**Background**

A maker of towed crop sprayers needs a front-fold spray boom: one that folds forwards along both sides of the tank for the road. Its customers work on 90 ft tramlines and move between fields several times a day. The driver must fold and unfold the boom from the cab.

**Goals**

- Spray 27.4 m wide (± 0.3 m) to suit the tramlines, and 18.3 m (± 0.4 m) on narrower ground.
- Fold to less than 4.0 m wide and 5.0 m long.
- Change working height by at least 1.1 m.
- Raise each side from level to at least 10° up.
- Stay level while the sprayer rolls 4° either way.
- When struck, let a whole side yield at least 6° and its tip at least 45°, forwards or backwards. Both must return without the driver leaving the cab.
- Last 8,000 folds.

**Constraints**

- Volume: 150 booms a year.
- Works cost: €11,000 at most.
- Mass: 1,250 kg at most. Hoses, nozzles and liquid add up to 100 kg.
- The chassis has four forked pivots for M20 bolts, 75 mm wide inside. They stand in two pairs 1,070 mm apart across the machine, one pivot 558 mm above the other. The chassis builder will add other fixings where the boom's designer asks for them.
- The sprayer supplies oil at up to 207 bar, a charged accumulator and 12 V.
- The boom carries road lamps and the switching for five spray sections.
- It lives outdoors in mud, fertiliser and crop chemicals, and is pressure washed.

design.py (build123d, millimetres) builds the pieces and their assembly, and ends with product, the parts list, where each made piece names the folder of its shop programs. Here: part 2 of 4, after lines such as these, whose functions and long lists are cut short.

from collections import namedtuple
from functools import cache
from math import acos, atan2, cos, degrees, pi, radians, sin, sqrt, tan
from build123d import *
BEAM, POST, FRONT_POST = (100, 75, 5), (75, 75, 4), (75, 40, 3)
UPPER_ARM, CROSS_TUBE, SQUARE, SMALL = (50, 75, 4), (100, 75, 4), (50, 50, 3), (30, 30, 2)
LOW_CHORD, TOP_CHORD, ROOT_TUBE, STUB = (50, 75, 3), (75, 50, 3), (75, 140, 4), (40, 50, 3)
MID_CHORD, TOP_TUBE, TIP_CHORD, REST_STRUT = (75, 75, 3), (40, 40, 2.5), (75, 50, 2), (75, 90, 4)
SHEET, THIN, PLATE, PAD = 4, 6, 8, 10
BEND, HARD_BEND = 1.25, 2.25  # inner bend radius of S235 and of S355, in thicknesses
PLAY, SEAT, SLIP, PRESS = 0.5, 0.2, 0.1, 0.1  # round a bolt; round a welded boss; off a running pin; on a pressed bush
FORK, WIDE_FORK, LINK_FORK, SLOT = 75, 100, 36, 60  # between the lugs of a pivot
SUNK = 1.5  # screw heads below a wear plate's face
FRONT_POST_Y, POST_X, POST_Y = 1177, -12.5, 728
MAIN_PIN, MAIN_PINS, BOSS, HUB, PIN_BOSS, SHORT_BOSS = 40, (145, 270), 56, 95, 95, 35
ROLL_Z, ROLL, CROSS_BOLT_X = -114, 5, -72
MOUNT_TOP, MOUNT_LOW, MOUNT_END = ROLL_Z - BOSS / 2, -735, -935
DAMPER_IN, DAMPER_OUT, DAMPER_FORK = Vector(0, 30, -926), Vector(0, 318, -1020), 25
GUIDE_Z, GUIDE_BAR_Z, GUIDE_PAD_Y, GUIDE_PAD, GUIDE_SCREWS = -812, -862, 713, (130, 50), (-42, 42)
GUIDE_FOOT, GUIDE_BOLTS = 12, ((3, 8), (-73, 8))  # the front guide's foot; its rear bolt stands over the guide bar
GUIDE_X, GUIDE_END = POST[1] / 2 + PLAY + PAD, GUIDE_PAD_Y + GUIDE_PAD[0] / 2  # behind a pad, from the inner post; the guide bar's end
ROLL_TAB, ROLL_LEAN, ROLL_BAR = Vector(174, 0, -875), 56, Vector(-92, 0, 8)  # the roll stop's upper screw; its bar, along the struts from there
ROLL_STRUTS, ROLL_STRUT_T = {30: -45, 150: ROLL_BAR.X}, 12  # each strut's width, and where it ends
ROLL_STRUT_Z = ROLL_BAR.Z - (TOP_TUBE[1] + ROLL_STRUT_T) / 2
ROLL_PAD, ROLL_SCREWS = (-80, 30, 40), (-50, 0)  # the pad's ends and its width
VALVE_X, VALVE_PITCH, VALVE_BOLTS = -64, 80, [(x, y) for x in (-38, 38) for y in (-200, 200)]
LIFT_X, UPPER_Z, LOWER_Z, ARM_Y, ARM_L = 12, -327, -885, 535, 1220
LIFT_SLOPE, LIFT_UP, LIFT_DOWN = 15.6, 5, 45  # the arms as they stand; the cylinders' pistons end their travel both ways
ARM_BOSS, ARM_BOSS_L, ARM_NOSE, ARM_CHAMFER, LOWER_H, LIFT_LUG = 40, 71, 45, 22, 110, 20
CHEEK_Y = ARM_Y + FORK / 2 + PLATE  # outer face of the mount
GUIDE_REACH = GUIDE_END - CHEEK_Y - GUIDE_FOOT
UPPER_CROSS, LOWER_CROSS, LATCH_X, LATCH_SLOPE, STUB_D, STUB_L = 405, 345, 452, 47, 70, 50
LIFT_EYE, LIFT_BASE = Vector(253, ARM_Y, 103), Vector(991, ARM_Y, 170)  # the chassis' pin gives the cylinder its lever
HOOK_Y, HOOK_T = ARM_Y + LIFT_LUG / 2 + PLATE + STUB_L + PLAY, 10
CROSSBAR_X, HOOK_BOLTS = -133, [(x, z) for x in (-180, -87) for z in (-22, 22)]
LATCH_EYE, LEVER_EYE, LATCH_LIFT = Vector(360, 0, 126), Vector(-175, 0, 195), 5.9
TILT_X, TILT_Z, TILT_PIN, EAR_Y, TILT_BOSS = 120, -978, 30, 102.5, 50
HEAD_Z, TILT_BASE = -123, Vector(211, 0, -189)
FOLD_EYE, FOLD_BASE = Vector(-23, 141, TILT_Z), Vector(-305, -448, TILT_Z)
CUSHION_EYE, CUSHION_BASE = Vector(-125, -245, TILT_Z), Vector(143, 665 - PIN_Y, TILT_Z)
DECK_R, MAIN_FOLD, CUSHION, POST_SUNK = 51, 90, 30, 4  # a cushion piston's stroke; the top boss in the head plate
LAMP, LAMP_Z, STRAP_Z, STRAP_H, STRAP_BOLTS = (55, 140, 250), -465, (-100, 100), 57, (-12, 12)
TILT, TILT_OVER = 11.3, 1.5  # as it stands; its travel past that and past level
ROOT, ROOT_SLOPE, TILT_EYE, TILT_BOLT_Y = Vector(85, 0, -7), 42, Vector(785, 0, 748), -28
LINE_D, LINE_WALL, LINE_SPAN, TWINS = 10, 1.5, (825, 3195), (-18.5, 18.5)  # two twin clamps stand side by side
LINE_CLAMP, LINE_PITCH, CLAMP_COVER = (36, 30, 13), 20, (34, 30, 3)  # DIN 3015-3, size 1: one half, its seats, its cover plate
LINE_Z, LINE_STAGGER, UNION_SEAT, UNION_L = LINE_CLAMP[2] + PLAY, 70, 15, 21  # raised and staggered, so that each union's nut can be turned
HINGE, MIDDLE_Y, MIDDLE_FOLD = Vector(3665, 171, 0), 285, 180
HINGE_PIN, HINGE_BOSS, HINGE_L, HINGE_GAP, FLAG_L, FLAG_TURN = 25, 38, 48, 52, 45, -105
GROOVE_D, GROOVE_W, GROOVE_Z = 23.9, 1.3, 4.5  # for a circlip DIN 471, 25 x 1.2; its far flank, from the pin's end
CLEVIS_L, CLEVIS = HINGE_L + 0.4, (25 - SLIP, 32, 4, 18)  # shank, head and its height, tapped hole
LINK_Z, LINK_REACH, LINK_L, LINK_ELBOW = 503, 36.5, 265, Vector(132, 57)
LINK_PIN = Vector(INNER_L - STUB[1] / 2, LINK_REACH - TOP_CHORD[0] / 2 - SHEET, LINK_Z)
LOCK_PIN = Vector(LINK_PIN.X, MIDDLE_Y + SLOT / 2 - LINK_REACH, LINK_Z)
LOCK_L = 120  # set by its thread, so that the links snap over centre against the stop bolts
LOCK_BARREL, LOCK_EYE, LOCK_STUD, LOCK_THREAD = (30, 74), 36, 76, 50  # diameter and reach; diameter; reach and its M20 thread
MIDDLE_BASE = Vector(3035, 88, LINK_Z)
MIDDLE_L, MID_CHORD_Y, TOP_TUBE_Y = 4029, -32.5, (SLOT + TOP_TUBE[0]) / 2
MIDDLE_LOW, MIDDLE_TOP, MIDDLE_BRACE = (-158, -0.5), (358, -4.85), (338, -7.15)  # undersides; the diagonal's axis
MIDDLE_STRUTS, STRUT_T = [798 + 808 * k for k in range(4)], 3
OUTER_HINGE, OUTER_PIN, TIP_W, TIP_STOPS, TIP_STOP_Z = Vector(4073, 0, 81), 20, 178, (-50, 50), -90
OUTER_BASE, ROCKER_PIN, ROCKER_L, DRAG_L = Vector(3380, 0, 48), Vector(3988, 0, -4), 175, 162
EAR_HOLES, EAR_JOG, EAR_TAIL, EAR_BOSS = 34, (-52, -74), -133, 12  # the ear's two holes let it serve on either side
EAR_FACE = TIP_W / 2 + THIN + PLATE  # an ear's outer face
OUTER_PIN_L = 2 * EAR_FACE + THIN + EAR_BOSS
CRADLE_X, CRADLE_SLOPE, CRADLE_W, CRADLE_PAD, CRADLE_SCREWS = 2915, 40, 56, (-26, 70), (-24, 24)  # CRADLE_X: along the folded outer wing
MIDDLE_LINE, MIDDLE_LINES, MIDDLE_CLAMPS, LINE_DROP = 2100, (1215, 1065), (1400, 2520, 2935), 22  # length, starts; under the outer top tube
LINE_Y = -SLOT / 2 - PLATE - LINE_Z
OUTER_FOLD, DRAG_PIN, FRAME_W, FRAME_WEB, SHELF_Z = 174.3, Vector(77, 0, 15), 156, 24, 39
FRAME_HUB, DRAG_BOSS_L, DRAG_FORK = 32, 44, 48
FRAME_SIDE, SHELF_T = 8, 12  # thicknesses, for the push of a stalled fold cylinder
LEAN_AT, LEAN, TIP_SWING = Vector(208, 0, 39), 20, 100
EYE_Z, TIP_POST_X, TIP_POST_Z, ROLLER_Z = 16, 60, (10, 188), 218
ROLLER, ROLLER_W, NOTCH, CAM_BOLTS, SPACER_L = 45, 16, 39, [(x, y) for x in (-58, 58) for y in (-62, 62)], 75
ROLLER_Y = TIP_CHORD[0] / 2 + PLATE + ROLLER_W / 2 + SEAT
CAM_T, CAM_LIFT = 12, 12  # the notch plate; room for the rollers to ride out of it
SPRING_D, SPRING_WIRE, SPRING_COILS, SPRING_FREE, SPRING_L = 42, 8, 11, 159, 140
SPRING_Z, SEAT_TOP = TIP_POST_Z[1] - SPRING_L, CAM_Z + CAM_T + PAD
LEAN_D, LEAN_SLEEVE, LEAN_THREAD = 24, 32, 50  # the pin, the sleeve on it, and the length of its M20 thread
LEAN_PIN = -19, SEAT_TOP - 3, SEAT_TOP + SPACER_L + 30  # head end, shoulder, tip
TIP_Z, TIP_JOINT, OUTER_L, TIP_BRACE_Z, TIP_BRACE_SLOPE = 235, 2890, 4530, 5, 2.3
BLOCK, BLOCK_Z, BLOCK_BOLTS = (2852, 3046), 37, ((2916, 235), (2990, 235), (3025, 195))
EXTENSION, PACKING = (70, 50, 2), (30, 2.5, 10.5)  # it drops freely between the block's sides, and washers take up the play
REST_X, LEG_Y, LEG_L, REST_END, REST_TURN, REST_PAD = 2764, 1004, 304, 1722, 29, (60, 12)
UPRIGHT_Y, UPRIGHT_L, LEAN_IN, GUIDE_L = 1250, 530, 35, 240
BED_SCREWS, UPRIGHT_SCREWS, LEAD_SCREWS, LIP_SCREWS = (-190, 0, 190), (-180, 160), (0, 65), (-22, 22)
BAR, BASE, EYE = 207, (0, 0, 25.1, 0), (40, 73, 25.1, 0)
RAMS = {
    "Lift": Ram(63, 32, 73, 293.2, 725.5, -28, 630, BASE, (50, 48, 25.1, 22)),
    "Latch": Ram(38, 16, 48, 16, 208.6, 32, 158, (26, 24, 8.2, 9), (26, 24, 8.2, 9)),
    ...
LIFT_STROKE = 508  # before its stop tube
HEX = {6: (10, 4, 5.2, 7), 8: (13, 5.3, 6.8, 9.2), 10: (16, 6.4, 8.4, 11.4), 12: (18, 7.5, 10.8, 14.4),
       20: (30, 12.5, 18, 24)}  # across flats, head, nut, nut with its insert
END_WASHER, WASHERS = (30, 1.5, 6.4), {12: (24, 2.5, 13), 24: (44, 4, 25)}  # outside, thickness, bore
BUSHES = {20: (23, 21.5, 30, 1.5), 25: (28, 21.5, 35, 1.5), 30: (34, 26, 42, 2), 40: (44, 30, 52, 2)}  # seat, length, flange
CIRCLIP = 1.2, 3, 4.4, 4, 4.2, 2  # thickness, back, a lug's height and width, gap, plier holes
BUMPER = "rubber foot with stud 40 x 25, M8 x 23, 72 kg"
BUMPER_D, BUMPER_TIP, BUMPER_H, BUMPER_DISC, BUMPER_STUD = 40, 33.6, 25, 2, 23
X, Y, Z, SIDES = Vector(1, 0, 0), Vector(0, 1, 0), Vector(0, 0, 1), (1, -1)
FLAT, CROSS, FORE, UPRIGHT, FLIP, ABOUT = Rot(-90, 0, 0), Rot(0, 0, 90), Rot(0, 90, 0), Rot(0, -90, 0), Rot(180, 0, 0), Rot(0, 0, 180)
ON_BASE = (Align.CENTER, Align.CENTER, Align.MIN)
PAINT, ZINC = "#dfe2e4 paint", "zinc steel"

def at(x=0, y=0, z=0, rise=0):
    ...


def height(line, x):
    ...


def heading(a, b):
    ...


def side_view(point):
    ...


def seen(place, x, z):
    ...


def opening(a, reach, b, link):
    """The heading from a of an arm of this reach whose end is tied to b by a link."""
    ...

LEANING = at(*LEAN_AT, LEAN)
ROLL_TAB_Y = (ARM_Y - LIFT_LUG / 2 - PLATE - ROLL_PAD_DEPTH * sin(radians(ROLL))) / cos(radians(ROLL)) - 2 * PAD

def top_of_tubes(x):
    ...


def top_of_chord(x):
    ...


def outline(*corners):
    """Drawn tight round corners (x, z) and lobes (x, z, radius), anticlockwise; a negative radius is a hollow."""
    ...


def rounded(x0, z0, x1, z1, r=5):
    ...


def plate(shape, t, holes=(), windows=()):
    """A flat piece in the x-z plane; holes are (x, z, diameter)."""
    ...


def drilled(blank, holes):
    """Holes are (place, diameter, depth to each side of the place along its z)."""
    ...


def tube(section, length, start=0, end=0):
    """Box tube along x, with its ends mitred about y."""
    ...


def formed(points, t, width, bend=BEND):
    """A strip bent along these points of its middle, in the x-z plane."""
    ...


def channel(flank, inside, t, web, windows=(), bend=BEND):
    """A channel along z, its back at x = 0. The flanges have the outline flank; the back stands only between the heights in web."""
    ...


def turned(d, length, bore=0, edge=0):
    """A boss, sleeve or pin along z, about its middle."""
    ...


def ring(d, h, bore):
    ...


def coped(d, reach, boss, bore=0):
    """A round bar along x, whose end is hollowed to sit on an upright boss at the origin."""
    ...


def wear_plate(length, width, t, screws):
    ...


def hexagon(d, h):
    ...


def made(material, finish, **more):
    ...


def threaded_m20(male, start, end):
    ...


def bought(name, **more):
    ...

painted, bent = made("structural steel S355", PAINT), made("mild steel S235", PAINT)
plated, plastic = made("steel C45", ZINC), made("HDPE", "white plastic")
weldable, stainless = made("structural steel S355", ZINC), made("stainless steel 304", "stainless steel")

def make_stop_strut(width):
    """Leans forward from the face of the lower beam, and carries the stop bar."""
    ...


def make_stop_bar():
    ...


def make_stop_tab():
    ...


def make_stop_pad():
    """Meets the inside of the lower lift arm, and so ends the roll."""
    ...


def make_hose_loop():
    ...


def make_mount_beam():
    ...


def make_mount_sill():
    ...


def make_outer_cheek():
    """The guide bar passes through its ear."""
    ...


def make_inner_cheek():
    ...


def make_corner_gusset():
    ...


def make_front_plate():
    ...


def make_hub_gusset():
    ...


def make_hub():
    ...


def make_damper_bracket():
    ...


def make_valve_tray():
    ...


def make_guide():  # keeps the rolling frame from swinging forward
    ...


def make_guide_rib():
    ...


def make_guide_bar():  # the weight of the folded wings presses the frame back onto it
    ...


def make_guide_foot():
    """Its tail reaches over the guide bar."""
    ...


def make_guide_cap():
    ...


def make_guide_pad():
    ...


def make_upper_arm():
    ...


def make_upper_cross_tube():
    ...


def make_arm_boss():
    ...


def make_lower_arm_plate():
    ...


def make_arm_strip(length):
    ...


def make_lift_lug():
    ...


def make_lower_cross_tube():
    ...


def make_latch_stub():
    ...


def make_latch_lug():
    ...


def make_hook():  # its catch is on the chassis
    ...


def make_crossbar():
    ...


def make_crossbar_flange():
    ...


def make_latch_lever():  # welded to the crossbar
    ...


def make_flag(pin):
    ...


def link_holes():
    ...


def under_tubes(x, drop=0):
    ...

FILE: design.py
@painted
def make_web_plate():
    start = MIDDLE_STRUTS[-1] + 34
    feet = [[(x + d, top_of_chord(x + d)) for d in (-25, 25)] for x in (3486, 3857)]
    shape = outline(under_tubes(MIDDLE_L), under_tubes(start), under_tubes(start, 50), *feet[0], (3690, -20), *feet[1], under_tubes(MIDDLE_L, 48))
    windows = [outline((3445, 10, 22), (3490, -70, 14), (3620, 18, 8)), outline((3760, 8, 8), (3855, -80, 12), (3935, -14, 10))]
    return plate(shape, THIN, link_holes(), windows)


@painted
def make_link_rail():
    start = OUTER_BASE.X - 40
    return plate(outline(under_tubes(MIDDLE_L), under_tubes(start), under_tubes(start, 50), under_tubes(MIDDLE_L, 48)), THIN, link_holes())


@painted
def make_tip_channel():
    x, z, top = OUTER_HINGE.X - MIDDLE_L, OUTER_HINGE.Z, top_of_tubes(MIDDLE_L)
    slots = [Pos(s * LINE_Y, height(MIDDLE_TOP, MIDDLE_L) - LINE_DROP) * SlotOverall(LINE_PITCH + 16, 16, 90) for s in SIDES]  # the oil lines go in here
    blank = channel(outline((0, -200), (39, -170, 30), (x, z, 25), (0, z + 25)), TIP_W, THIN, (-200, top), slots, HARD_BEND)
    pin = [(Pos(x, 0, z) * FLAT, OUTER_PIN + 0.3, TIP_W)]
    return drilled(blank, pin + [(Pos(0, y, TIP_STOP_Z) * FORE, 20 + PLAY, THIN) for y in TIP_STOPS])


@painted
def make_tip_ear():
    """Lies on the tip channel's flange, and is jogged in to the outer top tube."""
    r, (near, far), (first, second) = 25, (EAR_FACE - PLATE / 2, SLOT / 2 + TOP_TUBE[0] + PLATE / 2), EAR_JOG
    wide, narrow, jog = EAR_HOLES + r, 35, Vector(second - first, far - near)
    start = (HARD_BEND + 0.5) * PLATE * tan(radians(jog.get_angle(-X) / 2)) + 1
    with BuildPart() as ear:
        add(formed([(r, near), (first, near), (second, far), (EAR_TAIL, far)], PLATE, 2 * wide, HARD_BEND))
        tail = [(second - 10, wide), (second - 10, narrow), (EAR_TAIL, 22)]
        add(FLAT * plate(outline((0, -EAR_HOLES, r), (0, EAR_HOLES, r), *tail, *[(x, -y) for x, y in tail[::-1]]), 300), mode=Mode.INTERSECT)
        for turn in (FLAT, FLAT * FLIP):
            taper = outline((start, wide), (jog.length - start, narrow), (200, narrow), (200, wide))
            add(at(first, 0, near, heading(Vector(), jog)) * turn * plate(taper, 200), mode=Mode.SUBTRACT)
    return drilled(ear.part, [(Pos(0, s * EAR_HOLES, near), OUTER_PIN + 0.3, PLATE) for s in SIDES])


@painted
def make_flag_ear():  # the same ear for the inner top tube, tapped for the pin's flag
    return drilled(make_tip_ear(), [(Pos(0, s * (FLAG_L - EAR_HOLES), EAR_FACE), 8, PLATE) for s in SIDES])


@painted
def make_ear_boss():
    return turned(HINGE_BOSS, EAR_BOSS, OUTER_PIN + 0.3)


def cradle_face(depth, along=0):
    """A place on the cradle's slope, so far under the face of its wear plate."""
    return at(TIP_CHORD[0] / 2 + SHEET, rise=CRADLE_SLOPE) * Pos(along, 0, -depth)


CRADLE_LOW, CRADLE_HIGH = (seen(cradle_face(PAD + SHEET / 2), x, 0) for x in (-42, CRADLE_PAD[1]))
CRADLE_FOOT = CRADLE_LOW[1] - SHEET / 2


@bent
def make_cradle():
    blank = formed([(-x, z) for x, z in (CRADLE_HIGH, CRADLE_LOW)] + [CRADLE_LOW, CRADLE_HIGH], SHEET, CRADLE_W)
    return drilled(blank, [(turn * cradle_face(PAD, sum(CRADLE_PAD) / 2 + x), 6, SHEET) for turn in (Rot(), ABOUT) for x in CRADLE_SCREWS])


@bent
def make_cradle_stand():
    """One leg stands on each top tube."""
    def foot(z):
        x, _, above = (FOLDED * Pos(CRADLE_X - z, 0, BLOCK_Z + CRADLE_FOOT)).position
        return (above - top_of_tubes(x)) * cos(radians(MIDDLE_TOP[1])), z

    top, spread, bend = 47, 66, (BEND + 1.5) * SHEET
    return channel(outline((0, -top), (bend, -top), foot(-spread), foot(spread), (bend, top), (0, top)), SLOT + 4 * TOP_TUBE[2], SHEET, (-top, top))


@plastic
def make_cradle_pad():
    return wear_plate(CRADLE_PAD[1] - CRADLE_PAD[0], 50, PAD, CRADLE_SCREWS)


@painted
def make_fold_link_plate():
    x, y = LINK_ELBOW.X, LINK_ELBOW.Y
    shape = outline((0, 0, 27), (x + 10, -8, -34), (LINK_L, 0, 22), (x, y, 28))
    return plate(shape, THIN, [(0, 0, HINGE_BOSS + SEAT), (x, y, 25.3), (LINK_L, 0, 20 + PLAY)])


@threaded_m20(False, HINGE_BOSS / 2, LOCK_BARREL[1])
def make_lock_link():
    return coped(*LOCK_BARREL, HINGE_BOSS, 20)


@threaded_m20(True, LOCK_STUD - LOCK_THREAD, LOCK_STUD)
def make_lock_stud():
    return coped(20, LOCK_STUD, LOCK_EYE)


@painted
def make_lock_eye():
    return turned(LOCK_EYE, LINK_FORK - 2, 25.1, 1)


@plated
def make_clevis_pin():  # kept in by a washer and an M6 screw
    d, head, t, tapped = CLEVIS
    with BuildPart() as pin:
        Cylinder(d / 2, CLEVIS_L)
        with Locations((0, 0, CLEVIS_L / 2)):
            Cylinder(head / 2, t, align=ON_BASE)
        with Locations(Pos(0, 0, -CLEVIS_L / 2) * FLIP):
            Hole(3, tapped)
    return pin.part


@plated
def make_sleeve(fork):  # it slips between the painted lugs, the bolt clamps it with 200 Nm and the eye turns on it
    return turned(25 - SLIP, fork - 2 * SEAT, 20 + PLAY)


# ======== Outer fold and breakaway
@painted
def make_rocker_plate():
    return plate(outline((0, 0, 26), (ROCKER_L, 0, 21)), THIN, [(0, 0, HINGE_BOSS + SEAT), (ROCKER_L, 0, 25.3)])


@painted
def make_rocker_boss():
    return turned(HINGE_BOSS, SLOT - 4, BUSHES[25][0])


@painted
def make_drag_link():  # waisted to pass the frame's hub
    waist = [(DRAG_L / 2 + 10, s * 117, -100) for s in SIDES]
    return plate(outline((0, 0, 22), waist[1], (DRAG_L, 0, 23), waist[0]), 12, [(0, 0, 25.3), (DRAG_L, 0, FRAME_HUB + SEAT)])


@painted
def make_drag_boss():
    return turned(FRAME_HUB, DRAG_BOSS_L, BUSHES[OUTER_PIN][0])


@plated
def make_drag_sleeve():
    return turned(OUTER_PIN - SLIP, DRAG_FORK - 2 * SEAT, 12 + PLAY)


@painted
def make_drag_lug():
    x, z = DRAG_PIN.X, DRAG_PIN.Z
    return plate(outline((x - 35, SHELF_Z), (x, z, 18), (x + 35, SHELF_Z)), PLATE, [(x, z, 12 + PLAY)])


@painted
def make_frame_side():
    x = FRAME_WEB + THIN
    return plate(outline((0, 0, 25), (x, 30), (x, 305), (-10, 290, 15)), FRAME_SIDE, [(0, 0, FRAME_HUB + SEAT)])


@painted
def make_frame_web():
    return plate(rounded(-FRAME_W / 2, 32, FRAME_W / 2, 300, 2), THIN)


@painted
def make_frame_hub():
    return turned(FRAME_HUB, TIP_W - 4, BUSHES[OUTER_PIN][0])


@weldable
def make_outer_pin():
    return turned(OUTER_PIN - SLIP, OUTER_PIN_L, edge=1.5)


@painted
def make_shelf():
    """Its root spans the web and both sides, which carry the drag link's push to the hinge."""
    x, y, nose = FRAME_WEB + THIN, FRAME_W / 2 + FRAME_SIDE, seen(LEANING, -50, EYE_Z + PLATE)[0]
    return plate(outline((x, -y), (nose, -24), (nose, 24), (x, y)), SHELF_T)


@painted
def make_shelf_stay():
    x, z = FRAME_WEB + THIN, SHELF_Z + SHELF_T
    heel, toe = (seen(LEANING, k, EYE_Z + PLATE) for k in (-49, -24))  # it steps down from the shelf onto the eye
    shape = outline((x, z), (heel[0], z), heel, toe, seen(LEANING, -24, EYE_Z + 22), (x, 205))
    return plate(shape, PLATE, windows=[outline((x + 24, z + 24, 8), (118, z + 24, 8), (x + 24, 138, 8))])


@painted
def make_shelf_eye():
    return plate(outline((0, 0, 26), (-50, 24), (-50, -24)), PLATE, [(0, 0, LEAN_SLEEVE + SEAT)])

@painted
def make_seat():
    back = (FRAME_WEB + THIN - seen(LEANING, 0, SEAT_TOP)[0]) / cos(radians(LEAN))
    y = FRAME_W / 2
    return plate(outline((back, -y), (65, 10 - y, 10), (65, y - 10, 10), (back, y)), PAD, [(0, 0, LEAN_D + 0.3)] + [(*p, 11) for p in CAM_BOLTS])


@made("wear steel 450 HB", PAINT)
def make_notch_plate():
    notches = [Pos(0, s * (ROLLER_Y - 4)) * RectangleRounded(NOTCH, 34, 2) for s in SIDES]
    return plate(rounded(-75, -FRAME_W / 2, 75, FRAME_W / 2, 10), CAM_T, [(0, 0, LEAN_D + 0.3)] + [(*p, 11) for p in CAM_BOLTS], notches)

@weldable
def make_leaning_pin():
    """Its nut draws it up, and its head pushes the sleeve against the spring. The shoulder lies inside the upper support, 3 below its top."""
    with BuildPart() as pin:
        with Locations((0, 0, LEAN_PIN[0])):
            Cylinder(LEAN_D / 2, LEAN_PIN[1] - LEAN_PIN[0], align=ON_BASE)
            chamfer(pin.edges().group_by(Axis.Z)[-1], 1.5)
            Cylinder(10, LEAN_PIN[2] - LEAN_PIN[0], align=ON_BASE)
        chamfer(pin.edges().group_by(Axis.Z)[-1], 1.5)
    return pin.part


@plated
def make_spring_sleeve():
    return turned(LEAN_SLEEVE - SLIP, SPRING_Z - WASHERS[LEAN_D][1] - LEAN_PIN[0] - THIN, LEAN_D + SEAT)


@weldable
def make_pin_head():
    return plate(rounded(-20, -20, 20, 20, 3), THIN, [(0, 0, LEAN_D + SEAT)])


@plated
def make_pin_spacer():
    return turned(LEAN_SLEEVE, SPACER_L, 20 + PLAY)


@made("spring steel", "blackened steel")
def make_breakaway_spring():
    return ring(SPRING_D, SPRING_L, SPRING_D - 2 * SPRING_WIRE)


@made("alloy steel 42CrMo4", "blackened steel")
def make_roller():
    return turned(ROLLER, ROLLER_W, 18, 1)


@plated
def make_roller_sleeve():
    return turned(18 - SLIP, ROLLER_W + 2 * SEAT, 12 + PLAY)


# ======== Outer wing
TIP_POST_BACK = TIP_POST_X + TOP_CHORD[1]
TIP_START = LEAN_AT.X + TIP_POST_BACK / cos(radians(LEAN)) - (TIP_Z - LEAN_AT.Z) * tan(radians(LEAN))
TIP_BRACE = seen(LEANING, TIP_POST_BACK, TIP_BRACE_Z)


@painted
def make_tip_post():
    return tube(TOP_CHORD, TIP_POST_Z[1] - TIP_POST_Z[0])


def tongue(hole):
    y = TIP_CHORD[0] / 2
    return plate(outline((0, 0, y), (TIP_POST_BACK, -y), (TIP_POST_BACK, y)), PLATE, [(0, 0, hole)])


@painted
def make_tongue():
    return tongue(LEAN_D + 0.3)


@painted
def make_sleeve_tongue():
    return tongue(LEAN_SLEEVE + SEAT)


@painted
def make_tip_chord():
    return tube(TIP_CHORD, TIP_JOINT - TIP_START, -LEAN)


@painted
def make_tip_brace():
    return tube(TIP_CHORD, TIP_JOINT - TIP_BRACE[0], TIP_BRACE_SLOPE - LEAN)


@painted
def make_roller_shoe():
    return plate(outline((0, ROLLER_Z, 14), (-6, 186), (140, 135), (158, 178)), PLATE, [(0, ROLLER_Z, 12 + PLAY)])


@painted
def make_brace_shoe():
    return plate(outline((25, 2), (105, -20), (180, -44), (197, 2), (70, 62)), SHEET, windows=[outline((92, 14, 4), (120, 14, 4))])


@painted
def make_block_side():
    return plate(rounded(BLOCK[0], BLOCK_Z, BLOCK[1], TIP_Z + TIP_CHORD[1] / 2, 4), SHEET, [(*p, 11) for p in BLOCK_BOLTS])


@painted
def make_block_post():
    return tube(FRONT_POST, 125)


@painted
def make_extension():
    return drilled(tube(EXTENSION, OUTER_L - TIP_JOINT - 2), [(Pos(x - TIP_JOINT - 2, 0, 0) * FLAT, 11, 40) for x, _ in BLOCK_BOLTS[:2]])


@painted
def make_extension_tab():
    return tube(SMALL, TIP_CHORD[0] - 2 * SEAT)


# ======== Rests
REST_ARM_Y, BED_Y = LEG_Y + CROSS_TUBE[1] / 2, 1490


@painted
def make_rest_arm():
    return drilled(tube(POST, REST_END - REST_ARM_Y), [(Pos(BED_Y + y - REST_ARM_Y, 0, POST[1] / 2), 6, 6) for y in BED_SCREWS])


@painted
def make_rest_leg():
    return tube(CROSS_TUBE, LEG_L)


@painted
def make_rest_cap():
    return plate(rounded(-56, -43, 56, 43, 8), THIN)


@painted
def make_rest_strut():
    return tube(REST_STRUT, 425, REST_TURN, REST_TURN)


def rest_channel(low, high, screws):
    """Its flanges are mitred at z = 0, where the upright and the guide meet."""
    x, z, s = (BEND + 1.5) * SHEET, 44 * tan(radians(LEAN_IN / 2)), (1 if high else -1)
    far = high or low - 20
    corners = [(0, 0), (x, 0), (x + 44, s * z), (x + 14, far - 30, 30) if high else (x + 44, far), (0, far)]
    return drilled(channel(outline(*corners[::s]), POST[0], SHEET, (low, high)), [(Pos(0, 0, k) * FORE, 6, SHEET) for k in screws])


@bent
def make_rest_upright():
    return rest_channel(-UPRIGHT_L, 0, [z - UPRIGHT_L / 2 + 8 for z in UPRIGHT_SCREWS])


@bent
def make_rest_guide():
    return rest_channel(0, GUIDE_L, [z + GUIDE_L / 2 for z in LEAD_SCREWS])


def lip_face(along):
    return at(SHEET / 2, 0, 0, 45) * Pos(along, 0, SHEET / 2)


@bent
def make_rest_lip():
    blank = formed([(SHEET / 2, -POST[1]), (SHEET / 2, 0), seen(lip_face(62), 0, -SHEET / 2)], SHEET, 90)
    return drilled(blank, [(lip_face(42) * Pos(0, y, 0), 6, SHEET) for y in LIP_SCREWS])


@plastic
def make_bed_pad():
    return wear_plate(445, *REST_PAD, BED_SCREWS)


@plastic
def make_upright_pad():
    return wear_plate(UPRIGHT_L - 16, REST_PAD[0], PAD, UPRIGHT_SCREWS)


@plastic
def make_lead_pad():  # apart from the upright's plate
    return wear_plate(GUIDE_L, REST_PAD[0], PAD, LEAD_SCREWS)


@plastic
def make_lip_pad():
    return wear_plate(90, 40, PAD, LIP_SCREWS)


# ======== Bought parts
def unit_name(kind="Damper"):
    ram = RAMS[kind]
    if kind == "Damper":
        return f"plain shock absorber, {ram.stroke} mm stroke, eyes for M12"
    if kind == "Cushion":
        return f"hydraulic actuator, self-centring double cushion cylinder {ram.bore}/{ram.rod}, {ram.stroke} mm each way, {BAR} bar"
    stroke = f"{LIFT_STROKE} with stop tube for {ram.stroke:.0f}" if kind == "Lift" else ram.stroke
    return f"hydraulic actuator, welded cylinder {ram.bore}/{ram.rod} x {stroke}, {ram.closed:.0f} mm closed, {BAR} bar"


def ram_end(ram, end, x, reach):
    """An eye or a fork at x, whose neck reaches to the barrel or the rod."""
    d, width, hole, slot = end
    with BuildPart() as part:
        with Locations(Pos(x, 0, 0) * FLAT):
            Cylinder(d / 2, width)
        with Locations(Pos(x + reach / 2, 0, 0) * FORE):
            if slot:
                Box(d, width, abs(reach))
            else:
                Cylinder(min(d, width, ram.rod + 10) / 2 - 1, abs(reach))
        if slot:
            with Locations((x, 0, 0)):
                Box(2 * abs(reach) - d / 2, slot, d, mode=Mode.SUBTRACT)
        with Locations(Pos(x, 0, 0) * FLAT):
            Hole(hole / 2)
    return part.part


def piston_at(ram):
    return max(ram.start, 0) + ram.bore / 2


@bought(unit_name, material="steel", finish=PAINT)
def make_barrel(kind):
    ram = RAMS[kind]
    with BuildPart() as barrel:
        with Locations(Pos(ram.start, 0, 0) * FORE):
            Cylinder(ram.barrel / 2, ram.front - ram.start, align=ON_BASE)
        chamfer(barrel.edges().filter_by(GeomType.CIRCLE), 2)
        if kind != "Damper":
            with Locations(Pos(piston_at(ram), 0, 0) * FORE):  # the seam of the base
                Cylinder(ram.barrel / 2, 3, mode=Mode.SUBTRACT)
                Cylinder(ram.barrel / 2 - 1.5, 3)
            with Locations(Pos(ram.front, 0, 0) * FORE):  # the gland's wiper
                Cylinder(ram.rod / 2 + 7, 10)
            if kind in ("Lift", "Tilt"):
                with Locations(Pos(ram.start, 0, 0) * FORE):  # the breather of a cylinder that only pulls
                    Cylinder(8, 12)
            ports = [ram.front - 35] + [piston_at(ram) + 16] * (kind not in ("Lift", "Tilt"))
            d, proud = (26, 13) if kind == "Latch" else (22, 10)
            with Locations(*[Pos(x, 0, ram.barrel / 2 + proud) * FLIP for x in ports]):  # 9/16-18 O-ring ports
                Cylinder(d / 2, proud + 4, align=ON_BASE)
                Cylinder(7.1, 10, align=ON_BASE, mode=Mode.SUBTRACT)
        with Locations(Pos(piston_at(ram), 0, 0) * FORE):
            Cylinder(ram.bore / 2, ram.stroke + ram.bore / 2, align=ON_BASE, mode=Mode.SUBTRACT)
            Cylinder(ram.rod / 2 + 0.05, ram.front, align=ON_BASE, mode=Mode.SUBTRACT)
        if kind == "Cushion":
            mirror(about=Plane.YZ)
        elif ram.base[1]:
            add(ram_end(ram, ram.base, 0, ram.start))
        else:
            with Locations(FLAT):
                Hole(ram.base[2] / 2)
    return barrel.part


@bought(unit_name, material="steel", finish="chrome")
def make_rod(kind):
    ram = RAMS[kind]
    neck = 1.3 * ram.eye[0]
    with BuildPart() as rod:
        with Locations(Pos(piston_at(ram), 0, 0) * FORE):
            Cylinder(ram.bore / 2 - 0.05, ram.bore / 2, align=ON_BASE)
            Cylinder(ram.rod / 2, ram.closed - neck - piston_at(ram), align=ON_BASE)
        add(ram_end(ram, ram.eye, ram.closed, -neck))
        if ram.eye == EYE:  # a screwed rod end, with its set bolt and its grease nipple
            with Locations(Pos(ram.closed - 36, 0, -ram.rod / 2) * FLIP):
                add(hexagon(10, 13))
            with Locations((ram.closed, 0, -EYE[0] / 2 - 3)):
                Cylinder(3.5, 12)
    return rod.part


@bought("manifold of five motor-driven spray section valves, 12 V, 10 bar", material="PP-GF30", finish="dark grey plastic", grams=5500)
def make_section_valves():
    places = [(0, k * VALVE_PITCH, 0) for k in range(-2, 3)]
    with BuildPart() as valves:
        Box(100, 430, THIN, align=ON_BASE)
        with Locations(*VALVE_BOLTS):
            Hole(4.5)
        with Locations(Pos(0, 0, 45) * FLAT):
            Cylinder(25, 420)
        with Locations(*places):
            Cylinder(29, 90, align=ON_BASE)
            with Locations(Pos(0, 0, 45) * FORE):  # outlet and its union nut
                Cylinder(15, 72, align=ON_BASE)
                with Locations((0, 0, 46)):
                    Cylinder(25, 18)
        with BuildSketch(Plane.XY.offset(90)):  # motor covers
            with Locations(*places):
                RectangleRounded(96, 62, 10)
        extrude(amount=68, taper=5)
        with Locations(*[(14, y, 158) for _, y, _ in places]):
            Cylinder(11, 8)
        with Locations(*[(-24, y, 158) for _, y, _ in places]):
            Box(22, 34, 10)
    return valves.part


@bought("agricultural road lamp, amber over red, 12 V", material="PC", finish="amber plastic", grams=900,
        threads=[{"male": False, "d": 6, "pitch": 1, "from": [-LAMP[1] / 2, y, z], "to": [14 - LAMP[1] / 2, y, z]} for y in STRAP_BOLTS for z in STRAP_Z])
def make_lamp():
    depth, width, tall = LAMP
    with BuildPart() as lamp:
        Box(width, depth, tall)
        fillet(lamp.edges().filter_by(Axis.Y), 6)
        for face in (Plane.XZ.offset(depth / 2), Plane.ZX.offset(depth / 2).rotated((0, 90, 0))):
            with BuildSketch(face):
                with GridLocations(0, tall / 2 - 4, 1, 2):
                    RectangleRounded(width - 14, tall / 2 - 10, 5)
                    Circle(tall / 4 - 10, mode=Mode.SUBTRACT)
            extrude(amount=-4, mode=Mode.SUBTRACT)
        with Locations(*[Pos(-width / 2, y, z) * FORE for y in STRAP_BOLTS for z in STRAP_Z]):
            Cylinder(3, 28, mode=Mode.SUBTRACT)
    return lamp.part


@bought("ISO4017 M{}x{}")
def make_bolt(d, length):
    with BuildPart() as bolt:
        add(hexagon(d, HEX[d][1]))
        Cylinder(d / 2, length, align=(Align.CENTER, Align.CENTER, Align.MAX))
    return bolt.part


@bought("ISO10511 M{}")
def make_locknut(d):
    with BuildPart() as nut:
        add(hexagon(d, HEX[d][2]))
        Cylinder(0.47 * HEX[d][0], HEX[d][3], align=ON_BASE)
        Hole(d / 2)
    return nut.part


@bought("ISO4035 M{}")
def make_jam_nut(d):
    return drilled(hexagon(d, d / 2), [(Pos(), d, d)])


@bought("ISO7089 M{}")
def make_washer(d):
    return ring(*WASHERS[d])


@bought("twin tube clamp DIN 3015-3, size 1, for 10 mm, half of a pair", material="PP", finish="black plastic")
def make_line_clamp():
    """The halves stand 1 apart, so that their bolt draws them onto the lines."""
    length, width, t = LINE_CLAMP
    seats = [Pos(s * LINE_PITCH / 2, 0) * Circle(LINE_D / 2) for s in SIDES]
    return drilled(plate(Pos(0, LINE_Z - t / 2) * Rectangle(length, t), width, windows=seats), [(Pos(), 7, 2 * t)])


@bought("cover plate for twin tube clamp DIN 3015-3, size 1", material="steel", finish=ZINC)
def make_clamp_cover():
    return drilled(Box(*CLAMP_COVER, align=ON_BASE), [(Pos(), 7, THIN)])


@bought("straight cutting-ring union ISO 8434-1, 10L, with nut and ring, 315 bar", material="stainless steel 316", finish="stainless steel")
def make_union():
    """The tube ends at z = 0, and a hose screws onto the free end."""
    with BuildPart() as union:
        for across, z, length in ((19, -UNION_SEAT, 15.5), (17, 4, 6)):
            with BuildSketch(Plane.XY.offset(z)):
                RegularPolygon(across / 2, 6, major_radius=False)
            extrude(amount=length)
        Cylinder(8, UNION_L, align=ON_BASE)
        Hole(LINE_D / 2 - LINE_WALL)
        with Locations((0, 0, -UNION_SEAT)):
            Cylinder(LINE_D / 2, UNION_SEAT, align=ON_BASE, mode=Mode.SUBTRACT)
    return union.part


@bought("ISO10642 M6x{}")
def make_screw(length):
    with BuildPart() as screw:
        with BuildSketch(Plane.XZ):
            Polygon((0, 0), (0, -length), (3, -length), (3, -3.72), (6.72, 0), align=None)
        revolve()
        with BuildSketch():
            RegularPolygon(2, 6, major_radius=False)
        extrude(amount=-2.5, mode=Mode.SUBTRACT)
    return screw.part


def bush_size(d, length=0):
    seat, usual, flange, t = BUSHES[d]
    return d, seat, length or usual, flange, t


@bought(lambda *size: "flanged plain bush {} x {} x {}, flange {}, plastic".format(*bush_size(*size)), material="filled PA6 with solid lubricant", finish="dark grey plastic")
def make_bush(*size):
    d, seat, length, flange, t = bush_size(*size)
    with BuildPart() as bush:
        Cylinder(flange / 2, t, align=ON_BASE)
        with Locations((0, 0, t - length)):
            Cylinder((seat + PRESS) / 2, length, align=ON_BASE)
        Hole(d / 2)
    return bush.part


@bought("fender washer DIN 522, 6.4 x 30 x 1.5", material="steel", finish=ZINC)
def make_end_washer():
    return ring(*END_WASHER)


@bought("large washer ISO 7093, 10.5 x 30 x 2.5", material="steel", finish=ZINC)
def make_packing_washer():
    return ring(*PACKING)


@bought("shaft circlip DIN 471 25 x 1.2, groove 23.9 x 1.3", material="spring steel", finish="blackened spring steel", flexible=True)
def make_circlip():
    inner, (t, back, lug, wide, gap, hole) = GROOVE_D / 2, CIRCLIP
    with BuildPart() as clip:
        with BuildSketch():
            with Locations((0, 0.2 * back)):
                Circle(inner + 0.8 * back)
            Rectangle(gap + 2 * wide, inner + lug, align=(Align.CENTER, Align.MAX))
            Circle(inner + lug, mode=Mode.INTERSECT)
            Circle(inner, mode=Mode.SUBTRACT)
            Rectangle(gap, 2 * inner, align=(Align.CENTER, Align.MAX), mode=Mode.SUBTRACT)
            with Locations(*[(s * (gap + wide) / 2, -inner - hole) for s in SIDES]):
                Circle(hole / 2, mode=Mode.SUBTRACT)
        extrude(amount=t)
    return clip.part


@bought(BUMPER, material="zinc steel", finish=ZINC, threads=[{"male": True, "d": 8, "pitch": 1.25, "from": [0, 0, 0], "to": [0, 0, BUMPER_STUD]}])
def make_bumper_stud():
    with BuildPart() as stud:
        Cylinder(4, BUMPER_STUD, align=ON_BASE)
        chamfer(stud.edges().group_by(Axis.Z)[-1], 0.8)
        with Locations((0, 0, -BUMPER_DISC)):
            Cylinder(BUMPER_D / 2 - 1, BUMPER_DISC, align=ON_BASE)
    return stud.part


@bought(BUMPER, material="rubber", finish="black rubber")
def make_bumper():
    with BuildPart() as rubber:
        with Locations((0, 0, -BUMPER_H)):
            Cone(BUMPER_TIP / 2, BUMPER_D / 2, BUMPER_H, align=ON_BASE)
        fillet(rubber.edges().group_by(Axis.Z)[0], 2.4)
        add(make_bumper_stud(), mode=Mode.SUBTRACT)
    return rubber.part


@bought("ISO7380 M6x12")
def make_button_screw():
    with BuildPart() as screw:
        with BuildSketch(Plane.XZ):
            Polygon((0, -12), (3, -12), (3, 0), (5.25, 0), (4.8, 1.3), (2.3, 3.3), (0, 3.3), align=None)
        revolve()
    return screw.part


# ======== Strokes, counted from the folded boom
def turned_about(point, pivot, axis, angle):
    return pivot + (point - pivot).rotate(Axis((0, 0, 0), axis), angle)


def strokes(base, eye, pivot, axis, *angles):
    """How far a cylinder runs out while its eye turns by these angles."""
    return [round((turned_about(eye, pivot, axis, a) - base).length - (eye - base).length, 3) for a in angles]


def link_angle(fold):
    return opening(LINK_PIN, LINK_L, turned_about(LOCK_PIN, HINGE, -Z, fold), LOCK_L)


def locked_angle():
    """The fold link goes on through the line of the two pins, until the wing is straight again."""
    return 2 * heading(LINK_PIN, turned_about(LOCK_PIN, HINGE, -Z, MIDDLE_FOLD)) - link_angle(MIDDLE_FOLD)


def drag_pin(fold):
    return side_view(turned_about((FOLDED * Pos(DRAG_PIN)).position, OUTER_HINGE, Y, fold))


def rocker_angle(fold):
    return opening(side_view(ROCKER_PIN), ROCKER_L, drag_pin(fold), DRAG_L)


FOLDED, WING = Pos(OUTER_HINGE) * ABOUT * at(rise=180 - OUTER_FOLD), at(TILT_X, 0, TILT_Z, TILT)
LINK, ROCKER, LATCH = Pos(LINK_PIN) * Rot(0, 0, link_angle(0)), at(*ROCKER_PIN, rocker_angle(0)), at(LATCH_X, rise=LATCH_SLOPE)
KNEE = (ROCKER * Pos(ROCKER_L, 0, 0)).position

STROKES = {  # both ends of travel; for the tilt, level between them
    "Lift": strokes(LIFT_BASE, LIFT_EYE, X * ARM_L, Y, LIFT_UP, -LIFT_SLOPE - LIFT_DOWN),
    "Latch": strokes(LATCH_EYE, (LATCH * Pos(LEVER_EYE)).position, X * LATCH_X, -Y, 0, LATCH_LIFT),
    "Fold": strokes(FOLD_BASE, FOLD_EYE, Vector(), Z, 0, MAIN_FOLD),
    "Tilt": strokes(TILT_BASE, (WING * Pos(TILT_EYE)).position, WING.position, -Y, TILT_OVER, -TILT, -TILT - TILT_OVER),
    "Middle": strokes(MIDDLE_BASE, (LINK * Pos(LINK_ELBOW)).position, LINK_PIN, Z, 0, locked_angle() - link_angle(0)),
    "Outer": strokes(OUTER_BASE, KNEE, ROCKER_PIN, -Y, 0, rocker_angle(OUTER_FOLD) - rocker_angle(0)),
}

# ======== Putting it together
PLACES, BODIES, JOINS, ORDER, JOINTS, LOOPS, STOPS, SPRINGS, FOLLOWERS, FLOWS = {}, {"chassis": []}, *([] for _ in range(8))

class Unit(namedtuple("Unit", "body frame steps side", defaults=[1])):
    """Where pieces go: the body that they move with, its coordinates, the steps of its assembly, and its side."""

    def local(self, place):
        return self._replace(frame=self.frame * place)

    def both(self):
        return [self._replace(side=s) for s in SIDES]

    def new(self, body, place=Location(), steps=None):
        """Another body in these coordinates, built on its own."""
        return Unit(body, self.frame * place, [] if steps is None else steps, self.side)

    def within(self, other):
        return self._replace(steps=other.steps)

    def point(self, local):
        x, y, z = (self.frame * Pos(local)).position
        return Vector(x, self.side * y, z)

    def way(self, local):
        return self.point(local) - self.point(Vector())

    def enter(self, part, place):
        a, b, c = (self.frame * place).orientation
        PLACES.setdefault(part.label, []).append(Location(self.point(place.position), (self.side * a, b, self.side * c)))
        BODIES.setdefault(self.body, []).append(name := f"{part.label}-{len(PLACES[part.label])}")
        return name

    def step(self, names, way, travel, **more):
        moves = {"path": [self.way(move) for move in way]} if isinstance(way, list) else {"from": self.way(way.normalized()), "travel": travel}
        self.steps.append({"put": names, **(moves if self.steps else {}), **more})

    def put(self, part, place, way=None, to=(), join="weld", travel=None):
        """One copy, brought in from this way (along its own z if none is given) and joined to others."""
        name = self.enter(part, place)
        self.step([name], way or place.z_axis.direction, travel or 60)
        JOINS.extend([name, other, join] for other in to)
        return name

    def weld(self, part, place, way, *to, travel=None):
        return self.put(part, place, way, to, travel=travel)

    def fit(self, other, way, travel=300, **more):
        """Brings in a unit that was built on its own."""
        group = f"{other.body} {len(PLACES)} {sum(map(len, PLACES.values()))}"
        self.steps.append({"group": group, "steps": other.steps})
        self.step(["@" + group], way, travel, **more)

    def bolt(self, d, length, place, grip=0, bolt_way=(), nut_way=()):
        """A bolt with its head at this place, and a locknut behind the grip unless the hole is tapped."""
        axis = place.z_axis.direction
        self.put(make_bolt(d, length), place, [axis * (length + 2), *bolt_way])
        if grip:
            self.put(make_locknut(d), place * Pos(0, 0, -grip) * FLIP, [axis * (grip - length - 2), *nut_way])

    def pivot_bolt(self, place, fork=FORK, lug=PLATE, **ways):
        grip = fork + 2 * lug
        self.bolt(20, round((grip + 28) / 10) * 10, place * Pos(0, 0, grip / 2), grip, **ways)

    def bush(self, d, place, boss, *long):
        return self.put(make_bush(d, *long), place, to=[boss], join="press")

    def bushes(self, d, place, length, boss, *long):
        for end in (place, place * FLIP):
            self.bush(d, end * Pos(0, 0, length / 2), boss, *long)

    def clevis_pin(self, place):
        end = place * FLIP * Pos(0, 0, CLEVIS_L / 2)
        self.put(make_clevis_pin(), place)
        self.put(make_end_washer(), end, travel=5)
        self.put(make_button_screw(), end * Pos(0, 0, END_WASHER[1]), travel=14)

    def flag_pin(self, pin, d, length, place):
        """A pin with a welded flag, whose underside lies at this place and is bolted down."""
        own = self.new(self.body, place)
        own.weld(make_flag(d), Pos(0, 0, THIN / 2) * FLAT, Z, name := own.put(pin, Pos(0, 0, THIN - length / 2)))
        self.fit(own, place.z_axis.direction, length)
        self.bolt(8, 12, place * Pos(FLAG_L, 0, THIN))
        return name

    def pad(self, part, place, screws, t=PAD, length=16):
        """A wear plate, screwed into tapped holes."""
        name = self.put(part, place, travel=15)
        for x in screws:
            self.put(make_screw(length), place * Pos(x, 0, t - SUNK), travel=length + 2)
        return name

    def hinge(self, moves, point, axis, name=None, **more):
        JOINTS.append({"name": name or moves.body, "type": "hinge", "on": self.body, "moves": moves.body,
                       "at": self.point(point), "axis": self.way(axis) * self.side, **more})

    def loop(self, other, point, axis):
        LOOPS.append({"between": [other.body, self.body], "at": self.point(point), "axis": self.way(axis)})

    def cylinder(self, kind, base, to, eye, axis, after=None, ports=Location()):
        """A cylinder from a pin of this unit to a pin of another. It drives its joint once those in after have moved."""
        eye = (self.frame.inverse() * to.frame * Pos(eye)).position
        place, name = Plane(base, x_dir=eye - base, z_dir=(eye - base).cross(axis)).location, f"{SIDE_NAMES[self.side]} {kind.lower()}"
        barrel, out = self.new(f"{name} barrel", place), (eye - base).length - RAMS[kind].closed
        rod = barrel.new(f"{name} rod", Pos(out, 0, 0))
        pair = [barrel.enter(make_barrel(kind), ports), rod.enter(make_rod(kind), Pos())]
        barrel.step(list(pair), Z, 0)
        self.hinge(barrel, base, axis)
        drive = {} if after is None else {"range": [min(STROKES[kind]), max(STROKES[kind])], "after": after, "holds_by": pair}
        JOINTS.append({"name": name, "type": "slide", "on": barrel.body, "moves": rod.body, "at": self.point(eye), "axis": barrel.way(X), **drive})
        self._replace(body=to.body).loop(rod, eye, axis)
        return barrel

    def cushion(self, arm, after):
        """Oil holds one piston right out and the other right in. A jolt either way moves one of them, and the oil returns it to its seat."""
        span, name, half = CUSHION_EYE - CUSHION_BASE, f"{SIDE_NAMES[self.side]} cushion", RAMS["Cushion"].closed
        barrel = self.new(f"{name} barrel", Plane(CUSHION_BASE, x_dir=span, z_dir=span.cross(Z)).location * Pos(half + CUSHION, 0, 0))
        foot, rod = barrel.new(f"{name} foot", Pos(-CUSHION, 0, 0) * ABOUT), barrel.new(f"{name} rod")
        shell, rods = barrel.enter(make_barrel("Cushion"), Pos()), [u.enter(make_rod("Cushion"), Pos()) for u in (foot, rod)]
        barrel.step([shell, *rods], Z, 0)
        self.hinge(foot, CUSHION_BASE, Z)
        for word, on, moves, ends, piston in (("push", foot, barrel, [-CUSHION, 0], rods[0]), ("pull", barrel, rod, [0, CUSHION], rods[1])):
            JOINTS.append({"name": f"{name} {word}", "type": "slide", "on": on.body, "moves": moves.body, "at": moves.point(Vector()),
                           "axis": barrel.way(X), "range": ends, "after": after, "holds_by": [shell, piston]})
        arm.loop(rod, CUSHION_EYE, Z)
        return barrel

    def sleeve(self, inside, place, length=FORK):
        return self.within(inside).put(make_sleeve(length), place, travel=length + 20)


SIDE_NAMES = {1: "left", -1: "right"}


def build_mount(mount):
    beam = mount.put(make_mount_beam(), at(0, PLATE - CHEEK_Y, MOUNT_TOP - POST[1] / 2) * CROSS)
    inner_y, outer, cheeks = CHEEK_Y - FORK - 1.5 * PLATE, [], []
    for u in mount.both():
        outer.append(u.weld(make_outer_cheek(), at(y=CHEEK_Y - PLATE / 2), Y, beam))
        cheeks.append(u.weld(make_inner_cheek(), at(y=inner_y), -Z, beam))
        u.weld(make_corner_gusset(), at(-26, inner_y - PLATE / 2, MOUNT_TOP - POST[1]) * CROSS, -X, beam, cheeks[-1])
    guide = mount.local(at(POST_X - GUIDE_X - UPPER_ARM[0] / 2, 0, GUIDE_BAR_Z))
    bar = guide.weld(make_guide_bar(), at(y=-GUIDE_END) * CROSS, Y, *outer, travel=2 * GUIDE_END)
    for u in guide.both():
        u.weld(make_guide_cap(), at(y=GUIDE_END + THIN / 2), Y, bar)
    sill = mount.weld(make_mount_sill(), at(0, PLATE / 2 - inner_y, MOUNT_LOW - POST[1] / 2) * CROSS, X, *cheeks, travel=100)
    plates = [mount.weld(part, at(s * (POST[0] + PLATE) / 2, 0, ROLL_Z) * CROSS, X * s, beam) for s, part in zip(SIDES, (make_front_plate(), make_hub_gusset()))]
    hub = mount.weld(make_hub(), at(z=ROLL_Z) * FORE, X, *plates, travel=HUB)
    for s in SIDES:
        mount.weld(make_damper_bracket(), at(s * (DAMPER_FORK + THIN) / 2) * CROSS, -Z, sill)
    mount.weld(make_valve_tray(), at(z=MOUNT_LOW + PLATE / 2) * FLAT, Z, sill)
    mount.weld(make_hose_loop(), at(0, 270, MOUNT_LOW), Z, sill)
    mount.bushes(MAIN_PIN, at(z=ROLL_Z) * FORE, HUB, hub)
    for u in guide.both():
        u.pad(make_guide_pad(), at(UPPER_ARM[0] / 2, GUIDE_PAD_Y) * FORE * CROSS, GUIDE_SCREWS)
    valves = at(VALVE_X, 0, MOUNT_LOW + PLATE)
    mount.put(make_section_valves(), valves)
    for x, y in VALVE_BOLTS:
        mount.bolt(8, 12, valves * Pos(x, y, THIN))


def fit_front_guide(mount):
    """Bolted on once the frame hangs, it shuts an inner post in between two pads."""
    guide = mount.new(mount.body, at(POST_X, CHEEK_Y + GUIDE_FOOT, GUIDE_Z))
    foot = guide.put(make_guide_foot(), at(y=-GUIDE_FOOT / 2))
    blade = guide.weld(make_guide(), at(GUIDE_X + PLATE / 2, GUIDE_REACH) * CROSS, Y, foot)
    for s in SIDES:
        guide.weld(make_guide_rib(), at(z=s * (GUIDE_PAD[1] + PLATE) / 2) * FLAT, Y, foot, blade)
    guide.pad(make_guide_pad(), at(GUIDE_X, GUIDE_REACH - GUIDE_PAD[0] / 2) * UPRIGHT * CROSS, GUIDE_SCREWS)
    mount.fit(guide, X, 150)
    for x, z in GUIDE_BOLTS:
        guide.within(mount).bolt(10, 35, at(x, 0, z) * FLAT, GUIDE_FOOT + PLATE, [X * -600], [X * 600])


def arm_bosses(u, *arm):
    return [(place := at(x, ARM_Y) * FLAT, u.weld(make_arm_boss(), place, Y, *arm, travel=ARM_BOSS_L)) for x in (0, ARM_L)]


def hang_lift_frame(mount, frame, bosses, turn=Rot(), **ways):
    for u, ends in zip(frame.both(), bosses):
        for place, boss in ends:
            u.bushes(25, place, ARM_BOSS_L, boss)
        u._replace(body=mount.body).sleeve(u, at(y=ARM_Y) * FLAT)
    mount.fit(frame, X)
    for u in frame._replace(body=mount.body).within(mount).both():
        u.pivot_bolt(at(y=ARM_Y) * FLAT * turn, **ways)


def build_upper_frame(mount):
    upper = mount.new("upper frame", at(LIFT_X, 0, UPPER_Z, -LIFT_SLOPE))
    cross = upper.put(make_upper_cross_tube(), at(UPPER_CROSS, UPPER_ARM[0] / 2 - ARM_Y) * CROSS)
    arms = [u.weld(make_upper_arm(), at(-ARM_NOSE, ARM_Y), Y, cross) for u in upper.both()]
    hang_lift_frame(mount, upper, [arm_bosses(u, arm) for u, arm in zip(upper.both(), arms)])
    return upper


def build_lift(chassis, mount, upper, roll_pads):
    lower = mount.new("lower frame", at(LIFT_X, 0, LOWER_Z, -LIFT_SLOPE))
    cross, bosses = lower.put(make_lower_cross_tube(), at(LOWER_CROSS, PLATE + LIFT_LUG / 2 - ARM_Y) * CROSS), []
    lower.weld(make_latch_lug(), at(), Z, cross)
    for u, pad in zip(lower.both(), roll_pads):
        inside = u.weld(make_lower_arm_plate(), at(y=ARM_Y - (LIFT_LUG + PLATE) / 2), Y, cross)
        fill = [u.weld(make_lift_lug(), at(y=ARM_Y), Y, inside),
                u.weld(make_arm_strip(900), at(ARM_L - 900, ARM_Y, LOWER_H / 2 - PLATE), Y, inside),
                u.weld(make_arm_strip(ARM_L), at(0, ARM_Y, -LOWER_H / 2), Y, inside)]
        outside = u.weld(make_lower_arm_plate(), at(y=ARM_Y + (LIFT_LUG + PLATE) / 2), Y, *fill)
        u.weld(make_latch_stub(), at(LATCH_X, HOOK_Y - PLAY - STUB_L) * FLAT, Y, outside)
        bosses.append(arm_bosses(u, inside, outside))
        STOPS.append({"joint": "roll", "at": u.side * ROLL, "between": [pad, inside]})
    hang_lift_frame(mount, lower, bosses, FLIP, bolt_way=[Vector(150, 0, 260)])  # from inside, as the inner posts are in the way
    lower = lower.within(mount)

    latch = lower.new("latch", LATCH, mount.steps)
    crossbar = latch.new(latch.body)
    bar = crossbar.put(make_crossbar(), at(CROSSBAR_X, PLATE - HOOK_Y) * CROSS)
    crossbar.weld(make_latch_lever(), at(), Z, bar)
    for u in latch.both():
        u.within(crossbar).weld(make_crossbar_flange(), at(y=HOOK_Y - PLATE / 2), Y, bar)
        u.put(make_hook(), at(y=HOOK_Y + HOOK_T / 2), Y)
    latch.fit(crossbar, -Z)
    for u in latch.both():
        for x, z in HOOK_BOLTS:
            u.bolt(12, 35, at(x, HOOK_Y + HOOK_T, z) * FLAT, HOOK_T + PLATE)
    lower.fit(latch.cylinder("Latch", LEVER_EYE, lower, LATCH_EYE, Y, {}), Z)
    fork = RAMS["Latch"].eye[1] + PLAY
    for u, pin in ((latch, LEVER_EYE), (lower, LATCH_EYE)):
        u.bolt(8, 35, Pos(pin + Y * (fork / 2)) * FLAT, fork)
    lower.hinge(latch, X * LATCH_X, -Y)

    hosts = [unit._replace(body=chassis.body, steps=mount.steps) for unit in (lower, upper)]
    sleeves = [u.sleeve(u, at(ARM_L, ARM_Y) * FLAT) for host in hosts for u in host.both()]
    for u, host in zip(lower.both(), hosts[0].both()):
        barrel = host.cylinder("Lift", LIFT_BASE, u, LIFT_EYE, -Y, off_rest(*SIDE_NAMES.values()) if u.side > 0 else None)  # both run together
        sleeves.append(host.sleeve(barrel, Pos(LIFT_BASE) * FLAT))
        u.fit(barrel, Z, 100)
        u.clevis_pin(Pos(LIFT_EYE) * FLAT)
    for host, arms in zip(hosts, (lower, upper)):
        host.hinge(arms, X * ARM_L, Y)
    lower.hinge(mount, Vector(), Y)
    upper.loop(mount, Vector(), Y)
    return sleeves


def build_roll_stop(stop, beam):
    """A bar on three leaning struts, with a padded tab at each end."""
    narrow, wide = ROLL_STRUTS
    middle = stop.weld(make_stop_strut(wide), at(z=ROLL_STRUT_Z), X, beam)
    struts = [u.weld(make_stop_strut(narrow), at(0, ROLL_TAB_Y - narrow / 2, ROLL_STRUT_Z), X, beam) for u in stop.both()]
    bar, pads = stop.weld(make_stop_bar(), Pos(ROLL_BAR - Y * ROLL_TAB_Y) * CROSS, X, middle, *struts), []
    for u, strut in zip(stop.both(), struts):
        u.weld(make_stop_tab(), at(y=ROLL_TAB_Y + PAD / 2), Y, bar, strut)
        pads.append(u.pad(make_stop_pad(), at(y=ROLL_TAB_Y + PAD) * FLAT, ROLL_SCREWS, length=30))
        for x in ROLL_SCREWS:
            u.put(make_locknut(6), at(x, ROLL_TAB_Y) * FLAT * FLIP, travel=14)
    return pads
